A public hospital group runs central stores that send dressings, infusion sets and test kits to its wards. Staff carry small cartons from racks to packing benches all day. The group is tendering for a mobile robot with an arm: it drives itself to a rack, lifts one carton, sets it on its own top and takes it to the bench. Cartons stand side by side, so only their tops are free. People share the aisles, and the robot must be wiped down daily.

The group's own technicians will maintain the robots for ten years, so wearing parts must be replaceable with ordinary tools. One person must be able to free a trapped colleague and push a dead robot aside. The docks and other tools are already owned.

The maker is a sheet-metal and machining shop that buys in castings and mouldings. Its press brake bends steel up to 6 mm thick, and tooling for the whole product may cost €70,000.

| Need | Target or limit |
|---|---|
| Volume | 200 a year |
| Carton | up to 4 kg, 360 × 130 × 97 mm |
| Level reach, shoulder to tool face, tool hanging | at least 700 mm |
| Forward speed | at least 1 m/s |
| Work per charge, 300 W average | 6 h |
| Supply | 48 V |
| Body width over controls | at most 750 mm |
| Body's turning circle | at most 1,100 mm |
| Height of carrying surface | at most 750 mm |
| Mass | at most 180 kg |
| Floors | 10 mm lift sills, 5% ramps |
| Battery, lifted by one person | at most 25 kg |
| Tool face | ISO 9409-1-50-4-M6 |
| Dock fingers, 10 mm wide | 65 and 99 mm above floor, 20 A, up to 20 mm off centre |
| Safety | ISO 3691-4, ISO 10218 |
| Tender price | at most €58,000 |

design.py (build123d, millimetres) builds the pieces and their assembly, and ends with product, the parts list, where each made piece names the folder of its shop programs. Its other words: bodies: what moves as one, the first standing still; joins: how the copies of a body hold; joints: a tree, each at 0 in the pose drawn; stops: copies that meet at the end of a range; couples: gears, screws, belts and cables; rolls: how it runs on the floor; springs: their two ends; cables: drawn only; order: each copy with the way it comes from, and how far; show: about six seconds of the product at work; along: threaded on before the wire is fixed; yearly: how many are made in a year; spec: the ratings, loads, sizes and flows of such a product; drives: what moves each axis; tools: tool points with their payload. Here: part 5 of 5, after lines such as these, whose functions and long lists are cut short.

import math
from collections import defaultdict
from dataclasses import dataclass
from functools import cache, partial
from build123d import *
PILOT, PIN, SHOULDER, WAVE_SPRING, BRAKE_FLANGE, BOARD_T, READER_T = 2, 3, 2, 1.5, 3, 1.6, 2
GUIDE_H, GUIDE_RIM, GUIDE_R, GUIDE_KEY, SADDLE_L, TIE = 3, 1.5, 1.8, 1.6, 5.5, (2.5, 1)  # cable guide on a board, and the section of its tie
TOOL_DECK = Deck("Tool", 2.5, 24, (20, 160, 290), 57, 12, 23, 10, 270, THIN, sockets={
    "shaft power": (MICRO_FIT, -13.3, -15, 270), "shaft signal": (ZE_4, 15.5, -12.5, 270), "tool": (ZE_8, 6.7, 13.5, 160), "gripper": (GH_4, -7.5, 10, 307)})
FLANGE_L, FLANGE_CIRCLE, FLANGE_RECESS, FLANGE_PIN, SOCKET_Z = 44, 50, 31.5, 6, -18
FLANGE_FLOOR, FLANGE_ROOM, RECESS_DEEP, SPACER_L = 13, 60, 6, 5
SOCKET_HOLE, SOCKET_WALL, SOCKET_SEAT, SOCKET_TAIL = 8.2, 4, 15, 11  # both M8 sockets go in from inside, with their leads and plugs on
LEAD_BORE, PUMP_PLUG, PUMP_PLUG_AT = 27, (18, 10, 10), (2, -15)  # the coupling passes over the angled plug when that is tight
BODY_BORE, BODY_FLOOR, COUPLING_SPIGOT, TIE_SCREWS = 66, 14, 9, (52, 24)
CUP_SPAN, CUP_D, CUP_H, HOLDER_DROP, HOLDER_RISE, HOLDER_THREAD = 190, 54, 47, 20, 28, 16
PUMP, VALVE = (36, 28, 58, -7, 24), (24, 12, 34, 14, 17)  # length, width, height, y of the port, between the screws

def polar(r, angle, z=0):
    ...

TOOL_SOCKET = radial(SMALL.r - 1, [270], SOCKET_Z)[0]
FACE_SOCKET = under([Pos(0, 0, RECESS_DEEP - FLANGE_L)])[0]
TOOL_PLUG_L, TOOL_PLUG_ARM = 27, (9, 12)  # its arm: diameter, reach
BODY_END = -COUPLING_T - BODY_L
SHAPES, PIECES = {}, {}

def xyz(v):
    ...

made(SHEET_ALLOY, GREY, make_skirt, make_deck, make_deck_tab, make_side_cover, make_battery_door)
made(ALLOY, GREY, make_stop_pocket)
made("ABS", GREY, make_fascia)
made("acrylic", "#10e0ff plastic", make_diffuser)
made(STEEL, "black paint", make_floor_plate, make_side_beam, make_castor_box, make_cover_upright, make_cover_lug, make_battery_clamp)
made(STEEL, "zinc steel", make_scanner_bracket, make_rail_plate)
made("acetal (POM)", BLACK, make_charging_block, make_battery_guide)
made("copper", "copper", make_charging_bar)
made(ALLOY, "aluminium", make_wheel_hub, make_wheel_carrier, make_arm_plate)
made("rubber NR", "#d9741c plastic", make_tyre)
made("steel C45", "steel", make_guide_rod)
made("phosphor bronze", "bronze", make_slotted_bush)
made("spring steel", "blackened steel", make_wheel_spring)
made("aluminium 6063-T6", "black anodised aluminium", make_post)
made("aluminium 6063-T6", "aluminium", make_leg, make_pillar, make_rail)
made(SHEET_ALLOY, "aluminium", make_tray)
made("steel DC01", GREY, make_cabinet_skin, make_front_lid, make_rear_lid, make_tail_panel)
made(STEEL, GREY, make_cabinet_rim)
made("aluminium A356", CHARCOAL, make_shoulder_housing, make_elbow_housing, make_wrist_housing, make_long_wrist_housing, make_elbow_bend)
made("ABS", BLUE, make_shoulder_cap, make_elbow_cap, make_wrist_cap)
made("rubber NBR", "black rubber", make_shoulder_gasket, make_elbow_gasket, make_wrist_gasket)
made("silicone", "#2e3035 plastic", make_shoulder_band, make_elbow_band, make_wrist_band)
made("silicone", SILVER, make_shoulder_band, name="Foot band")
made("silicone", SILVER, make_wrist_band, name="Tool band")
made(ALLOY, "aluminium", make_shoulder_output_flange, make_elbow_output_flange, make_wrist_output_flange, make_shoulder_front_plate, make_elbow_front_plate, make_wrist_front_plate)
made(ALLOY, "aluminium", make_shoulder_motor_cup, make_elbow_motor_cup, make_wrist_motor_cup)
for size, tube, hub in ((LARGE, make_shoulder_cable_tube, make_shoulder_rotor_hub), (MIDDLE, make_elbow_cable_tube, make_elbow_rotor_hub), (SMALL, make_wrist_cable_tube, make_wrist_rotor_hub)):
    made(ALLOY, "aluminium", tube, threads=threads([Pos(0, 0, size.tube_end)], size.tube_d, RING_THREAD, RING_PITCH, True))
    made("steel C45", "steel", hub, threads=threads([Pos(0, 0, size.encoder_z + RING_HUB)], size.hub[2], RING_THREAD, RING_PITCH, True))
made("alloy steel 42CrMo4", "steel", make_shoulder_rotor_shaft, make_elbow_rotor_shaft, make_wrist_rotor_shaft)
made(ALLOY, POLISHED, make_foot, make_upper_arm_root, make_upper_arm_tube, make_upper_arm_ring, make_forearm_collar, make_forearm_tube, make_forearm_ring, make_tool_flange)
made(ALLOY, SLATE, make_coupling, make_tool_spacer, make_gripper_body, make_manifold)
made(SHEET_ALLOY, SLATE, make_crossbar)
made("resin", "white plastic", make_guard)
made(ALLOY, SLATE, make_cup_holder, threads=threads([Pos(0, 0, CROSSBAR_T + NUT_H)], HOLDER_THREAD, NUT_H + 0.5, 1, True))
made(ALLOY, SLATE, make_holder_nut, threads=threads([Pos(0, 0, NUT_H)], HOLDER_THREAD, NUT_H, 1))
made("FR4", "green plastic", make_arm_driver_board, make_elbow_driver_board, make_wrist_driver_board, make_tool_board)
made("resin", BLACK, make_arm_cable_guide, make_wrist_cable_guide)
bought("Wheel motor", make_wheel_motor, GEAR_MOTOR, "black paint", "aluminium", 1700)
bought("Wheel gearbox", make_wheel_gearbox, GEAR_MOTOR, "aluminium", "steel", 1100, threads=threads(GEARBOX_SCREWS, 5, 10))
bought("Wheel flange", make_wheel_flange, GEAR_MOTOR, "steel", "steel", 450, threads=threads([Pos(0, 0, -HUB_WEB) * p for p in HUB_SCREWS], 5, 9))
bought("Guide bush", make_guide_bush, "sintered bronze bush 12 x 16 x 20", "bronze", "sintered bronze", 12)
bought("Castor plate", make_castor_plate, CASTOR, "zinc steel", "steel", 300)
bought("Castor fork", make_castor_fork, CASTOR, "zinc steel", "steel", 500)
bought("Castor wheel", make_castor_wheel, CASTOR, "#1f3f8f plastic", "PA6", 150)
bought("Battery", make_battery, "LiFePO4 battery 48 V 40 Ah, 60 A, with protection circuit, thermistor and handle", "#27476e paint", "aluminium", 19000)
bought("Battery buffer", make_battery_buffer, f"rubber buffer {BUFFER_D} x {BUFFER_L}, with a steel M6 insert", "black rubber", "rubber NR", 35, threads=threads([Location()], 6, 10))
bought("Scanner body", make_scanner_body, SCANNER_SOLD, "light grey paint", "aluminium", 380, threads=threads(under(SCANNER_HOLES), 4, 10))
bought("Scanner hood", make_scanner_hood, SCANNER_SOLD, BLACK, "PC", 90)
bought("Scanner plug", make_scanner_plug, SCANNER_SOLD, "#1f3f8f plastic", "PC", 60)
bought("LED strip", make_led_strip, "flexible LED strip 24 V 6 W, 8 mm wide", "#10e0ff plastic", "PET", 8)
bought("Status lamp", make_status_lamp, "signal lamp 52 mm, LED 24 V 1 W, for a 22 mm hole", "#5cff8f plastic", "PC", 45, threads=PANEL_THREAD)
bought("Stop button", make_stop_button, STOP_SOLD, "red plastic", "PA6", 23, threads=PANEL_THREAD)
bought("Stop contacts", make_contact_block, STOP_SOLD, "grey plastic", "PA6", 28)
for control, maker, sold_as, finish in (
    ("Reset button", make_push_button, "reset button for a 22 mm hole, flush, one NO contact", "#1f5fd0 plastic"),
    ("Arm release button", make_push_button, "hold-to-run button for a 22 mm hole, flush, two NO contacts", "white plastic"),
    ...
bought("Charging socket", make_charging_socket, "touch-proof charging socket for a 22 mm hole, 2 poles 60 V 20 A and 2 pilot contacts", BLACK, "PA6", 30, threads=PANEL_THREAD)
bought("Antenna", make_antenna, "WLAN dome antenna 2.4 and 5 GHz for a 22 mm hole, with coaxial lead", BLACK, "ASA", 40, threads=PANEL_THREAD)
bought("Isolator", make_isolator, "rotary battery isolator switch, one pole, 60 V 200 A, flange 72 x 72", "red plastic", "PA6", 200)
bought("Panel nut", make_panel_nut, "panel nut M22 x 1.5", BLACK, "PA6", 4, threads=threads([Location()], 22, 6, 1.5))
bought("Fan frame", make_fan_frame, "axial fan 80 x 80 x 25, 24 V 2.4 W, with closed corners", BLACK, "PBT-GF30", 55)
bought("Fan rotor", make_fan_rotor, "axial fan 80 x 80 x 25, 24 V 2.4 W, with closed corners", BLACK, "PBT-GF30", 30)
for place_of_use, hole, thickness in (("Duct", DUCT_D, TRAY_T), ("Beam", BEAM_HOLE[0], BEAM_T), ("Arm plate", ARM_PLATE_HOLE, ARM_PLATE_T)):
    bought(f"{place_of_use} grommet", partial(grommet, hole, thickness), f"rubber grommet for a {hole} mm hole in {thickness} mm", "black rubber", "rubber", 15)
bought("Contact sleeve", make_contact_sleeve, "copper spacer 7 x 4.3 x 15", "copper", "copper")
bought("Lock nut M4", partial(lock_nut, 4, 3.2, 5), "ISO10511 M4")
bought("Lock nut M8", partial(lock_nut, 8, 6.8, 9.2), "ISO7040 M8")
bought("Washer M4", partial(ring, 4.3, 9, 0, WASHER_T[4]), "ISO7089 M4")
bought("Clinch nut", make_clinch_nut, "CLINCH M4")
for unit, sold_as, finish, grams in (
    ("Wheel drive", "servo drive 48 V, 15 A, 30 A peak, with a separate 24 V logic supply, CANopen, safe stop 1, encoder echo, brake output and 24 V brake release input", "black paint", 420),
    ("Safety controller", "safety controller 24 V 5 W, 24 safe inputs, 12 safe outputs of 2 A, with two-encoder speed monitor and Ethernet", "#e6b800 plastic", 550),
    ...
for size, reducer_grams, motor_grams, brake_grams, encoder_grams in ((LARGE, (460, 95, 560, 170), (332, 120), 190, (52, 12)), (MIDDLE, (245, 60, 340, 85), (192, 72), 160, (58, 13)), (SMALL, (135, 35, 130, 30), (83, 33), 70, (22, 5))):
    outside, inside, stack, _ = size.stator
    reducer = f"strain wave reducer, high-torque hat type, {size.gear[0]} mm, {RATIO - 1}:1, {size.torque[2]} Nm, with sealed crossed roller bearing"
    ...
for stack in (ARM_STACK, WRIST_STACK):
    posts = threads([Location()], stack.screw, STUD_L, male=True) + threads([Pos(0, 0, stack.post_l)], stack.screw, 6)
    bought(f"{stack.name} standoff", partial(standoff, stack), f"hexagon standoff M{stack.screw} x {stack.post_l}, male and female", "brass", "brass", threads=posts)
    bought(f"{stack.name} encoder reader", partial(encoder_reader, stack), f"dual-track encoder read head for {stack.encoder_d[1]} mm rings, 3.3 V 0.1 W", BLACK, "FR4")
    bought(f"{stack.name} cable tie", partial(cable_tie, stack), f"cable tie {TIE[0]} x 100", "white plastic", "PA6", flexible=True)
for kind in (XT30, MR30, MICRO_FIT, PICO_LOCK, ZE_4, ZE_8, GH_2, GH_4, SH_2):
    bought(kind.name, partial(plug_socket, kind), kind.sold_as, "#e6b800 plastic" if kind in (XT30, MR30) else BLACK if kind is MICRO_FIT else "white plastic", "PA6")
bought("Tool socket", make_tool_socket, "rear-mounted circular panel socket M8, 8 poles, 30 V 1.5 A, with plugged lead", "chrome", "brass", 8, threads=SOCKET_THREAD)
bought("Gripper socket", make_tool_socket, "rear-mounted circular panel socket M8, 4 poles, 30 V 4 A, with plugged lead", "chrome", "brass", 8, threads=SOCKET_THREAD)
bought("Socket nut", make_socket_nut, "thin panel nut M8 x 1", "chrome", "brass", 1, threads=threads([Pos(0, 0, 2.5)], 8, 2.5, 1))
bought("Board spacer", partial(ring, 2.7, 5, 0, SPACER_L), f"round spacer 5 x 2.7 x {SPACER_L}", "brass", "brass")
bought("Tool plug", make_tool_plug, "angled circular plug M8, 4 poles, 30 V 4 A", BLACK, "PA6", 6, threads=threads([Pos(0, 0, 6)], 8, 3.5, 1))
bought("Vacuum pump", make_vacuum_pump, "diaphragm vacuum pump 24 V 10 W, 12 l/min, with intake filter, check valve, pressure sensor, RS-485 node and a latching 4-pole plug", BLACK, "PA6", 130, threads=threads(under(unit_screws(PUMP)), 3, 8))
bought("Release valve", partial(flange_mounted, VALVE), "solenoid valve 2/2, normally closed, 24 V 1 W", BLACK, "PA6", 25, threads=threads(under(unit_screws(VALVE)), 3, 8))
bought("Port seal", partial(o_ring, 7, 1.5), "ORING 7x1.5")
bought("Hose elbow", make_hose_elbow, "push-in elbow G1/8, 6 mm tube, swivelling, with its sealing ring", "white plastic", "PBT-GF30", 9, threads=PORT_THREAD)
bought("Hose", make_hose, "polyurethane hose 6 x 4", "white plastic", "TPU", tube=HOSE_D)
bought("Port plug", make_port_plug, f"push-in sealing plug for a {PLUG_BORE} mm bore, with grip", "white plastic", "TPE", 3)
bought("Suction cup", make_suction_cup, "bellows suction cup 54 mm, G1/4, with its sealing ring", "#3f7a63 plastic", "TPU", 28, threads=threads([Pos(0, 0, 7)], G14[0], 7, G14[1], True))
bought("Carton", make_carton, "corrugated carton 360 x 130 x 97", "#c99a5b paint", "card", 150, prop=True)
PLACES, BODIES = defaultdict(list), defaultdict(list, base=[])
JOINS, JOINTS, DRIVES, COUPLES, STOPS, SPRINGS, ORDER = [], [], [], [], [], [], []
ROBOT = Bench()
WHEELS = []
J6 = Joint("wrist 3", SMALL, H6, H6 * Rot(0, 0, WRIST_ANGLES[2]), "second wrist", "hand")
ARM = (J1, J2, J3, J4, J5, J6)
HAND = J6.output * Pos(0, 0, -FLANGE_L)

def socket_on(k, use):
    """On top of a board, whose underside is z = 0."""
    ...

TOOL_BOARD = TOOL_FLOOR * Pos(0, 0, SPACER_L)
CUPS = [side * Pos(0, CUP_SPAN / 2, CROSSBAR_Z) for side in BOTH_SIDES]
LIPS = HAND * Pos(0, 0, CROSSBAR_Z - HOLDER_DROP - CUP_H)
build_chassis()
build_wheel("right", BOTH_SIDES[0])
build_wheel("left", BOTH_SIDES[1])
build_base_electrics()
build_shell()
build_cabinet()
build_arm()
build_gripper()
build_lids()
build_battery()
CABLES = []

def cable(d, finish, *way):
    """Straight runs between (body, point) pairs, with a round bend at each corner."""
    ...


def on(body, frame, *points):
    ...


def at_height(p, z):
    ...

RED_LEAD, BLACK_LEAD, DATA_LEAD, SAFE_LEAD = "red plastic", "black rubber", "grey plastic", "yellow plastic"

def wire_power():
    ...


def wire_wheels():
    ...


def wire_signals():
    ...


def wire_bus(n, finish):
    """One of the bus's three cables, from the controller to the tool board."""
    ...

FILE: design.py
def wire_tool():
    """The leads of both M8 sockets to the tool board, the pump's lead in a loop that lets the gripper hang 60 mm low, and the valve's."""
    board, ends = J6.output * TOOL_BOARD, {use: socket_on(TOOL_DECK, use) * Pos(0, 0, TOOL_DECK.sockets[use][0].level) for use in ("tool", "gripper")}
    tails = {use: (TOOL_BOARD.inverse() * at * Pos(0, 0, -SOCKET_TAIL)).position for use, at in (("tool", TOOL_SOCKET), ("gripper", FACE_SOCKET))}
    cable(1.2, DATA_LEAD, *on("hand", board, tails["tool"], (ends["tool"] * Pos(0, TOOL_DECK.sockets["tool"][1])).position, ends["tool"].position))  # a ribbon
    rise, over = tails["gripper"] + polar(2.5, TOOL_DECK.sockets["gripper"][3] + 180), BOARD_T + GUIDE_H + 1
    cable(1, DATA_LEAD, *on("hand", board, rise, at_height(rise, over), at_height((ends["gripper"] * Pos(0, 4.5)).position, over), (ends["gripper"] * Pos(0, 1.5)).position, ends["gripper"].position))  # a ribbon
    pump_top, valve_top = [BODY_END + BODY_FLOOR + unit[2] for unit in (PUMP, VALVE)]
    (arm, reach), (x, y), r = TOOL_PLUG_ARM, PUMP_PLUG_AT, 22
    z, low = RECESS_DEEP - TOOL_PLUG_L + arm / 2 + 1, pump_top + PUMP_PLUG[2] / 2
    cable(3, BLACK_LEAD, *on("hand", HAND, (-reach, 0, z), (-r, 0, z), (-r, r, z - 2), (r, r, z - 2), (r, y, low), (x, y, low)))
    cable(2, BLACK_LEAD, *on("hand", HAND, (10, VALVE[3] - 15, pump_top), (10, VALVE[3] - 15, pump_top + 7), (6, VALVE[3], pump_top + 7), (6, VALVE[3], valve_top)))


def wire_arm():
    """The bus has two cores of 2 mm2 as far as the elbow, and of 0.75 mm2 behind the elbow's 8 A fuse. Its two plugs pass each shaft one after the other."""
    for n, finish in enumerate((RED_LEAD, BLACK_LEAD, DATA_LEAD)):
        wire_bus(n, finish)
    wire_tool()
    for j in ARM:
        s, k = j.size, j.size.stack
        for (use, d), start, finish in zip(k.leads.items(), (s.wall_z - 1.5, s.wall_z - 1.5, s.disc_z), ("orange plastic", "white plastic", "blue plastic")):
            end = (Pos(0, 0, s.board_z) * socket_on(k, use) * Pos(0, 0, k.sockets[use][0].level)).position
            inside, rise, jog = polar(k.lead_r, k.lead_angle(use)), k.rise(use), end.Z - 4.5 * d
            cable(d, finish, *on(j.housing_link, j.housing, at_height(inside, start), at_height(inside, jog - (rise - inside).length), at_height(rise, jog), at_height(rise, end.Z), end))


wire_power()
wire_wheels()
wire_signals()
wire_arm()


def pose(angles, seconds):
    return {"move": {j.name: angle for j, angle in zip(ARM, angles)}, "seconds": seconds}

@cache
def shape(name):
    return SHAPES[name]()


def copies(name):
    return [at * shape(name) for at in PLACES[name]]


if __name__ == "__main__":
    assembly = Compound(children=[
        *copies("Skirt"),  # Skirt
        *copies("Deck"),  # Deck
        *copies("Deck tab"),  # Deck tab
        *copies("Side cover"),  # Side cover
        *copies("Battery door"),  # Battery door
        *copies("Stop pocket"),  # Stop pocket
        *copies("Fascia"),  # Fascia
        *copies("Diffuser"),  # Diffuser
        *copies("Floor plate"),  # Floor plate
        *copies("Side beam"),  # Side beam
        *copies("Castor box"),  # Castor box
        *copies("Cover upright"),  # Cover upright
        *copies("Cover lug"),  # Cover lug
        *copies("Battery clamp"),  # Battery clamp
        *copies("Scanner bracket"),  # Scanner bracket
        *copies("Rail plate"),  # Rail plate
        *copies("Charging block"),  # Charging block
        *copies("Battery guide"),  # Battery guide
        *copies("Charging bar"),  # Charging bar
        *copies("Wheel hub"),  # Wheel hub
        *copies("Wheel carrier"),  # Wheel carrier
        *copies("Arm plate"),  # Arm plate
        *copies("Tyre"),  # Tyre
        *copies("Guide rod"),  # Guide rod
        *copies("Slotted bush"),  # Slotted bush
        *copies("Wheel spring"),  # Wheel spring
        *copies("Post"),  # Post
        *copies("Leg"),  # Leg
        *copies("Pillar"),  # Pillar
        *copies("Rail"),  # Rail
        *copies("Tray"),  # Tray
        *copies("Cabinet skin"),  # Cabinet skin
        *copies("Front lid"),  # Front lid
        *copies("Rear lid"),  # Rear lid
        *copies("Tail panel"),  # Tail panel
        *copies("Cabinet rim"),  # Cabinet rim
        *copies("Shoulder housing"),  # Shoulder housing
        *copies("Elbow housing"),  # Elbow housing
        *copies("Wrist housing"),  # Wrist housing
        *copies("Long wrist housing"),  # Long wrist housing
        *copies("Elbow bend"),  # Elbow bend
        *copies("Shoulder cap"),  # Shoulder cap
        *copies("Elbow cap"),  # Elbow cap
        *copies("Wrist cap"),  # Wrist cap
        *copies("Shoulder gasket"),  # Shoulder gasket
        *copies("Elbow gasket"),  # Elbow gasket
        *copies("Wrist gasket"),  # Wrist gasket
        *copies("Shoulder band"),  # Shoulder band
        *copies("Elbow band"),  # Elbow band
        *copies("Wrist band"),  # Wrist band
        *copies("Foot band"),  # Foot band
        *copies("Tool band"),  # Tool band
        *copies("Shoulder output flange"),  # Shoulder output flange
        *copies("Elbow output flange"),  # Elbow output flange
        *copies("Wrist output flange"),  # Wrist output flange
        *copies("Shoulder front plate"),  # Shoulder front plate
        *copies("Elbow front plate"),  # Elbow front plate
        *copies("Wrist front plate"),  # Wrist front plate
        *copies("Shoulder motor cup"),  # Shoulder motor cup
        *copies("Elbow motor cup"),  # Elbow motor cup
        *copies("Wrist motor cup"),  # Wrist motor cup
        *copies("Shoulder cable tube"),  # Shoulder cable tube
        *copies("Shoulder rotor hub"),  # Shoulder rotor hub
        *copies("Elbow cable tube"),  # Elbow cable tube
        *copies("Elbow rotor hub"),  # Elbow rotor hub
        *copies("Wrist cable tube"),  # Wrist cable tube
        *copies("Wrist rotor hub"),  # Wrist rotor hub
        *copies("Shoulder rotor shaft"),  # Shoulder rotor shaft
        *copies("Elbow rotor shaft"),  # Elbow rotor shaft
        *copies("Wrist rotor shaft"),  # Wrist rotor shaft
        *copies("Foot"),  # Foot
        *copies("Upper arm root"),  # Upper arm root
        *copies("Upper arm tube"),  # Upper arm tube
        *copies("Upper arm ring"),  # Upper arm ring
        *copies("Forearm collar"),  # Forearm collar
        *copies("Forearm tube"),  # Forearm tube
        *copies("Forearm ring"),  # Forearm ring
        *copies("Tool flange"),  # Tool flange
        *copies("Coupling"),  # Coupling
        *copies("Tool spacer"),  # Tool spacer
        *copies("Gripper body"),  # Gripper body
        *copies("Manifold"),  # Manifold
        *copies("Crossbar"),  # Crossbar
        *copies("Guard"),  # Guard
        *copies("Cup holder"),  # Cup holder
        *copies("Holder nut"),  # Holder nut
        *copies("Arm driver board"),  # Arm driver board
        *copies("Elbow driver board"),  # Elbow driver board
        *copies("Wrist driver board"),  # Wrist driver board
        *copies("Tool board"),  # Tool board
        *copies("Arm cable guide"),  # Arm cable guide
        *copies("Wrist cable guide"),  # Wrist cable guide
        *copies("Wheel motor"),  # Wheel motor
        *copies("Wheel gearbox"),  # Wheel gearbox
        *copies("Wheel flange"),  # Wheel flange
        *copies("Guide bush"),  # Guide bush
        *copies("Castor plate"),  # Castor plate
        *copies("Castor fork"),  # Castor fork
        *copies("Castor wheel"),  # Castor wheel
        *copies("Battery"),  # Battery
        *copies("Battery buffer"),  # Battery buffer
        *copies("Scanner body"),  # Scanner body
        *copies("Scanner hood"),  # Scanner hood
        *copies("Scanner plug"),  # Scanner plug
        *copies("LED strip"),  # LED strip
        *copies("Status lamp"),  # Status lamp
        *copies("Stop button"),  # Stop button
        *copies("Stop contacts"),  # Stop contacts
        *copies("Reset button"),  # Reset button
        *copies("Reset button contacts"),  # Reset button contacts
        *copies("Arm release button"),  # Arm release button
        *copies("Arm release button contacts"),  # Arm release button contacts
        *copies("Joint selector"),  # Joint selector
        *copies("Joint selector contacts"),  # Joint selector contacts
        *copies("Wheel release switch"),  # Wheel release switch
        *copies("Wheel release switch contacts"),  # Wheel release switch contacts
        *copies("Charging socket"),  # Charging socket
        *copies("Antenna"),  # Antenna
        *copies("Isolator"),  # Isolator
        *copies("Panel nut"),  # Panel nut
        *copies("Fan frame"),  # Fan frame
        *copies("Fan rotor"),  # Fan rotor
        *copies("Duct grommet"),  # Duct grommet
        *copies("Beam grommet"),  # Beam grommet
        *copies("Arm plate grommet"),  # Arm plate grommet
        *copies("Contact sleeve"),  # Contact sleeve
        *copies("Lock nut M4"),  # Lock nut M4
        *copies("Lock nut M8"),  # Lock nut M8
        *copies("Washer M4"),  # Washer M4
        *copies("Clinch nut"),  # Clinch nut
        *copies("Wheel drive"),  # Wheel drive
        *copies("Safety controller"),  # Safety controller
        *copies("Contactor"),  # Contactor
        *copies("Precharge relay"),  # Precharge relay
        *copies("Navigation computer"),  # Navigation computer
        *copies("Arm controller"),  # Arm controller
        *copies("Terminal rail"),  # Terminal rail
        *copies("Converter"),  # Converter
        *copies("Main fuse"),  # Main fuse
        *copies("Charge fuse"),  # Charge fuse
        *copies("Brake relay"),  # Brake relay
        *copies("Radio"),  # Radio
        *copies("Shoulder output bearing"),  # Shoulder output bearing
        *copies("Shoulder flexspline"),  # Shoulder flexspline
        *copies("Shoulder circular spline"),  # Shoulder circular spline
        *copies("Shoulder wave generator"),  # Shoulder wave generator
        *copies("Shoulder stator"),  # Shoulder stator
        *copies("Shoulder rotor"),  # Shoulder rotor
        *copies("Shoulder brake"),  # Shoulder brake
        *copies("Shoulder brake disc"),  # Shoulder brake disc
        *copies("Base brake"),  # Base brake
        *copies("Base brake disc"),  # Base brake disc
        *copies("Shoulder motor encoder"),  # Shoulder motor encoder
        *copies("Shoulder output encoder"),  # Shoulder output encoder
        *copies("Shoulder bearing inner ring"),  # Shoulder bearing inner ring
        *copies("Shoulder bearing outer ring"),  # Shoulder bearing outer ring
        *copies("Shoulder tail bearing inner ring"),  # Shoulder tail bearing inner ring
        *copies("Shoulder tail bearing outer ring"),  # Shoulder tail bearing outer ring
        *copies("Shoulder nose seal"),  # Shoulder nose seal
        *copies("Shoulder shaft seal"),  # Shoulder shaft seal
        *copies("Shoulder output O-ring"),  # Shoulder output O-ring
        *copies("Shoulder front O-ring"),  # Shoulder front O-ring
        *copies("Shoulder wave spring"),  # Shoulder wave spring
        *copies("Elbow output bearing"),  # Elbow output bearing
        *copies("Elbow flexspline"),  # Elbow flexspline
        *copies("Elbow circular spline"),  # Elbow circular spline
        *copies("Elbow wave generator"),  # Elbow wave generator
        *copies("Elbow stator"),  # Elbow stator
        *copies("Elbow rotor"),  # Elbow rotor
        *copies("Elbow brake"),  # Elbow brake
        *copies("Elbow brake disc"),  # Elbow brake disc
        *copies("Elbow motor encoder"),  # Elbow motor encoder
        *copies("Elbow output encoder"),  # Elbow output encoder
        *copies("Elbow bearing inner ring"),  # Elbow bearing inner ring
        *copies("Elbow bearing outer ring"),  # Elbow bearing outer ring
        *copies("Elbow tail bearing inner ring"),  # Elbow tail bearing inner ring
        *copies("Elbow tail bearing outer ring"),  # Elbow tail bearing outer ring
        *copies("Elbow nose seal"),  # Elbow nose seal
        *copies("Elbow shaft seal"),  # Elbow shaft seal
        *copies("Elbow output O-ring"),  # Elbow output O-ring
        *copies("Elbow front O-ring"),  # Elbow front O-ring
        *copies("Elbow wave spring"),  # Elbow wave spring
        *copies("Wrist output bearing"),  # Wrist output bearing
        *copies("Wrist flexspline"),  # Wrist flexspline
        *copies("Wrist circular spline"),  # Wrist circular spline
        *copies("Wrist wave generator"),  # Wrist wave generator
        *copies("Wrist stator"),  # Wrist stator
        *copies("Wrist rotor"),  # Wrist rotor
        *copies("Wrist brake"),  # Wrist brake
        *copies("Wrist brake disc"),  # Wrist brake disc
        *copies("Wrist motor encoder"),  # Wrist motor encoder
        *copies("Wrist output encoder"),  # Wrist output encoder
        *copies("Wrist bearing inner ring"),  # Wrist bearing inner ring
        *copies("Wrist bearing outer ring"),  # Wrist bearing outer ring
        *copies("Wrist tail bearing inner ring"),  # Wrist tail bearing inner ring
        *copies("Wrist tail bearing outer ring"),  # Wrist tail bearing outer ring
        *copies("Wrist nose seal"),  # Wrist nose seal
        *copies("Wrist shaft seal"),  # Wrist shaft seal
        *copies("Wrist output O-ring"),  # Wrist output O-ring
        *copies("Wrist front O-ring"),  # Wrist front O-ring
        *copies("Wrist wave spring"),  # Wrist wave spring
        *copies("Arm standoff"),  # Arm standoff
        *copies("Arm encoder reader"),  # Arm encoder reader
        *copies("Arm cable tie"),  # Arm cable tie
        *copies("Wrist standoff"),  # Wrist standoff
        *copies("Wrist encoder reader"),  # Wrist encoder reader
        *copies("Wrist cable tie"),  # Wrist cable tie
        *copies("Arm power socket"),  # Arm power socket
        *copies("Arm motor socket"),  # Arm motor socket
        *copies("Wrist power socket"),  # Wrist power socket
        *copies("Wrist motor socket"),  # Wrist motor socket
        *copies("Signal socket"),  # Signal socket
        *copies("Tool lead socket"),  # Tool lead socket
        *copies("Brake socket"),  # Brake socket
        *copies("Gripper lead socket"),  # Gripper lead socket
        *copies("Thermistor socket"),  # Thermistor socket
        *copies("Tool socket"),  # Tool socket
        *copies("Gripper socket"),  # Gripper socket
        *copies("Socket nut"),  # Socket nut
        *copies("Board spacer"),  # Board spacer
        *copies("Tool plug"),  # Tool plug
        *copies("Vacuum pump"),  # Vacuum pump
        *copies("Release valve"),  # Release valve
        *copies("Port seal"),  # Port seal
        *copies("Hose elbow"),  # Hose elbow
        *copies("Hose"),  # Hose
        *copies("Port plug"),  # Port plug
        *copies("Suction cup"),  # Suction cup
        *copies("Carton"),  # Carton
        *copies("Cap screw M6x10"),  # Cap screw M6x10
        *copies("Cap screw M5x35"),  # Cap screw M5x35
        *copies("Cap screw M5x16"),  # Cap screw M5x16
        *copies("Sunk screw M6x16"),  # Sunk screw M6x16
        *copies("Cap screw M5x20"),  # Cap screw M5x20
        *copies("Cap screw M4x10"),  # Cap screw M4x10
        *copies("Cap screw M5x8"),  # Cap screw M5x8
        *copies("Cap screw M4x20"),  # Cap screw M4x20
        *copies("Sunk screw M5x20"),  # Sunk screw M5x20
        *copies("Sunk screw M4x12"),  # Sunk screw M4x12
        *copies("Sunk screw M3x12"),  # Sunk screw M3x12
        *copies("Sunk screw M8x70"),  # Sunk screw M8x70
        *copies("Sunk screw M6x20"),  # Sunk screw M6x20
        *copies("Cap screw M5x10"),  # Cap screw M5x10
        *copies("Cap screw M8x140"),  # Cap screw M8x140
        *copies("Sunk screw M4x10"),  # Sunk screw M4x10
        *copies("Cap screw M8x35"),  # Cap screw M8x35
        *copies("Dowel 8x24"),  # Dowel 8x24
        *copies("Cap screw M6x30"),  # Cap screw M6x30
        *copies("Button screw M4x35"),  # Button screw M4x35
        *copies("Button screw M4x10"),  # Button screw M4x10
        *copies("Button screw M4x6"),  # Button screw M4x6
        *copies("Cap screw M8x30"),  # Cap screw M8x30
        *copies("Dowel 3x8"),  # Dowel 3x8
        *copies("Dowel 3x18"),  # Dowel 3x18
        *copies("Cap screw M4x40"),  # Cap screw M4x40
        *copies("Cap screw M4x16"),  # Cap screw M4x16
        *copies("Cap screw M3x6"),  # Cap screw M3x6
        *copies("Sunk screw M4x16"),  # Sunk screw M4x16
        *copies("Dowel 3x14"),  # Dowel 3x14
        *copies("Cap screw M3x30"),  # Cap screw M3x30
        *copies("Cap screw M3x12"),  # Cap screw M3x12
        *copies("Sunk screw M3x10"),  # Sunk screw M3x10
        *copies("Dowel 3x12"),  # Dowel 3x12
        *copies("Cap screw M3x25"),  # Cap screw M3x25
        *copies("Cap screw M2.5x6"),  # Cap screw M2.5x6
        *copies("Cap screw M2.5x12"),  # Cap screw M2.5x12
        *copies("Cap screw M3x16"),  # Cap screw M3x16
        *copies("Cap screw M3x45"),  # Cap screw M3x45
        *copies("Cap screw M2.5x16"),  # Cap screw M2.5x16
        *copies("Cap screw M2.5x30"),  # Cap screw M2.5x30
        *copies("Dowel 6x14"),  # Dowel 6x14
        *copies("Cap screw M6x16"),  # Cap screw M6x16
        *copies("Cap screw M4x25"),  # Cap screw M4x25
        *copies("Cap screw M4x90"),  # Cap screw M4x90
        *copies("Button screw M4x8"),  # Button screw M4x8
        *copies("Button screw M6x10"),  # Button screw M6x10
    ])

product = {
    "name": "Mobile manipulator",
    "yearly": 200,
    "pieces": PIECES,
    "bodies": dict(BODIES),
    "joins": JOINS,
    "joints": JOINTS,  # the arm's ranges are the joints' own; the controller keeps the links off each other and off the cabinet
    "couples": COUPLES,
    "stops": STOPS,
    "springs": SPRINGS,
    # Rated torques are the reducers' figures for running at 2000 rpm all day; sizes 25 and 14 are the largest that the barrels take.
    # With 4 kg the shoulder needs 59 N m as drawn and 91 at full stretch; a wrist under 7 with the cups down, and 14.5 with them level.
    # Such poses are passed through: the motors give 100 and 16 N m without end, and the peaks are over twice these loads.
    # Base and arm never run together: the safety controller lets the wheels turn only with the arm at rest over the lid, and the arm move only with the wheels braked.
    # The base's weight, less the wheel springs' lift, keeps the rear castors down. With 4 kg at full stretch 97 N m are left about the front ones, 78 sideways.
    # The shoulder's brake then takes 45 of these (73 if its rotor is not counted), and the controller holds the shoulder to the brake's torque.
    # With the arm over the lid 257 N m are left; a stop on the ramp of 1 m/s2 takes 55, and one on locked wheels 203 at a grip of 0.8. The robot reverses at 0.3 m/s at most.
    # The drive wheels carry 765 N and pull 459 at a grip of 0.6. At a 10 mm sill the front castors then ask 336 N, and the rear ones 425.
    "drives": DRIVES,
    "rolls": {"along": [0, -1, 0], "wheels": WHEELS},
    "tools": [{"on": "Suction cup-1", "at": xyz(LIPS), "payload_kg": 4}],  # about 5 kg at the flange with the gripper
    # The cups pull 150 N, and hold a hanging 4 kg carton with 55 N sideways. While the pump reports a load, the controller's safe limits keep them within 10 degrees of plumb,
    # under 1 m/s, and under 5 m/s2, in a stop too: that asks 27 N sideways and 59 down, half of what they hold.
    # If the power fails, the elbow's brake stops the cups in 60 ms, in which the carton slips 6 mm at most; the pump's check valve keeps the vacuum.
    # Rail          Source                                        Feeds
    # 48 V 60 A     battery, main fuse, isolator, terminal rail   contactor 1, converter, brake relay, the arm controller's standby supply; the black cable is the return
    # 48 V 60 A     contactors 1 and 2 in series, terminal rail   the bridges of two wheel drives (15 A, 30 A peak), arm controller (25 A); the precharge relay charges them first
    # 48 V 25 A     arm controller, red and black cores of 2 mm2  the bridges of base, shoulder (19 A peak each) and elbow (10 A); 12 A at most without end
    # 48 V 8 A      fuse on the elbow's board, cores of 0.75 mm2  the bridges of the three wrists (3.7 A peak each)
    # 48 V 2 A      arm controller, standby core of the quad      on each joint's board the logic, the reader of both encoder rings and the thermistor; the tool board
    # 48 V 2 A      brake relay, brake core of the quad           the six brake coils (4 W each), by the blue leads; each board switches the return of its own
    # 24 V 1.5 A    tool board, a 0.75 A fuse to each socket      tool socket; gripper socket, vacuum pump, release valve
    # 24 V 10 A     converter, terminal rail                      navigation computer, safety controller, the logic and encoders of both wheel drives, two fans
    # 24 V 2 A      safety controller, yellow cables              two scanners, five stop buttons, reset and arm release buttons, wheel release switch,
    #                                                             coils of contactors 1 and 2, of the precharge relay and of the brake relay
    # 24 V 2 A      navigation computer                           LED strip, radio, coil of contactor 3
    # 54 V 20 A     charging bars and contactor 3, or the socket  charge fuse, main fuse, battery. This is the battery's side of the isolator, which thus cuts off every source.
    # A joint's board reaches its motor by the orange lead, and the thermistor in its winding by the white one.
    # A wheel drive reaches its motor by the orange cable, and its encoder and brake by the green one.
    # Grey cables carry data to the navigation computer: Ethernet from both scanners, safety controller, arm controller and radio, CAN from wheel drives and battery.
    # The joints' CAN pair runs in the quad and ends on the tool board. The gripper has RS-485, and the tool socket two analogue inputs, two inputs and two outputs.
    # The radio's antenna stands outside, on the tail panel. The arm controller lights the lamp.
    # The safety controller reads both wheels' encoders, which stay on in a stop, and sets the scanners' fields by their speed.
    # A stop button or a scanner makes all drives brake on a ramp. At a standstill, or after 1.2 s at the latest, the brake relay and contactors 1 and 2 open,
    # and all eight brakes close, whatever a joint's board does. Each board also reads back its own brake switch. After a stop button only the reset button starts again.
    # The contactors stay open while the wheel release key is turned. The wheels stay braked while a plug bridges the charging socket's pilots, or contactor 3 is closed.
    # Standby and 24 V stay on, so the pump keeps its hold on the carton.
    # To free the arm, the key of the joint selector picks one joint, and the button beside it closes the brake relay while it is held. That brake alone opens, over open windings,
    # and closes again as soon as its joint sinks by a degree: one person swings or lifts the arm with the other hand.
    # The wheel release key opens the wheels' brakes, and one person pushes the robot away. The safety controller takes its supply away above 0.3 m/s, or at a stop button.
    "cables": CABLES,
    "order": ORDER,
    "show": [
        {"light": True, **pose((9, -17, -24, 3, 18, 16), 1)},
        pose((-16, 29, 2, -2, -29, 12), 1.2),
        pose((-103, 16, -29, 25, -10, 52), 1.8),
        pose((-107, 11, -21, 15, -8, 44), 0.7),
        {"move": {"roll": 400}, "seconds": 1.5},
    ],
    "spec": {
        "grams": 160000,
        "volts": 48,
        "run_hours": 6,
        "flows": [{"of": "air", "bar": -0.6, "in": xyz(HAND * cup * Pos(0, 0, -HOLDER_DROP - 20)), "out": xyz(HAND * Pos(0, PUMP[3], BODY_END + BODY_FLOOR + 5)), "bore": 3} for cup in CUPS],
        "mates": [["Tool flange-1", f"PCD {FLANGE_CIRCLE}"]],
    },
}
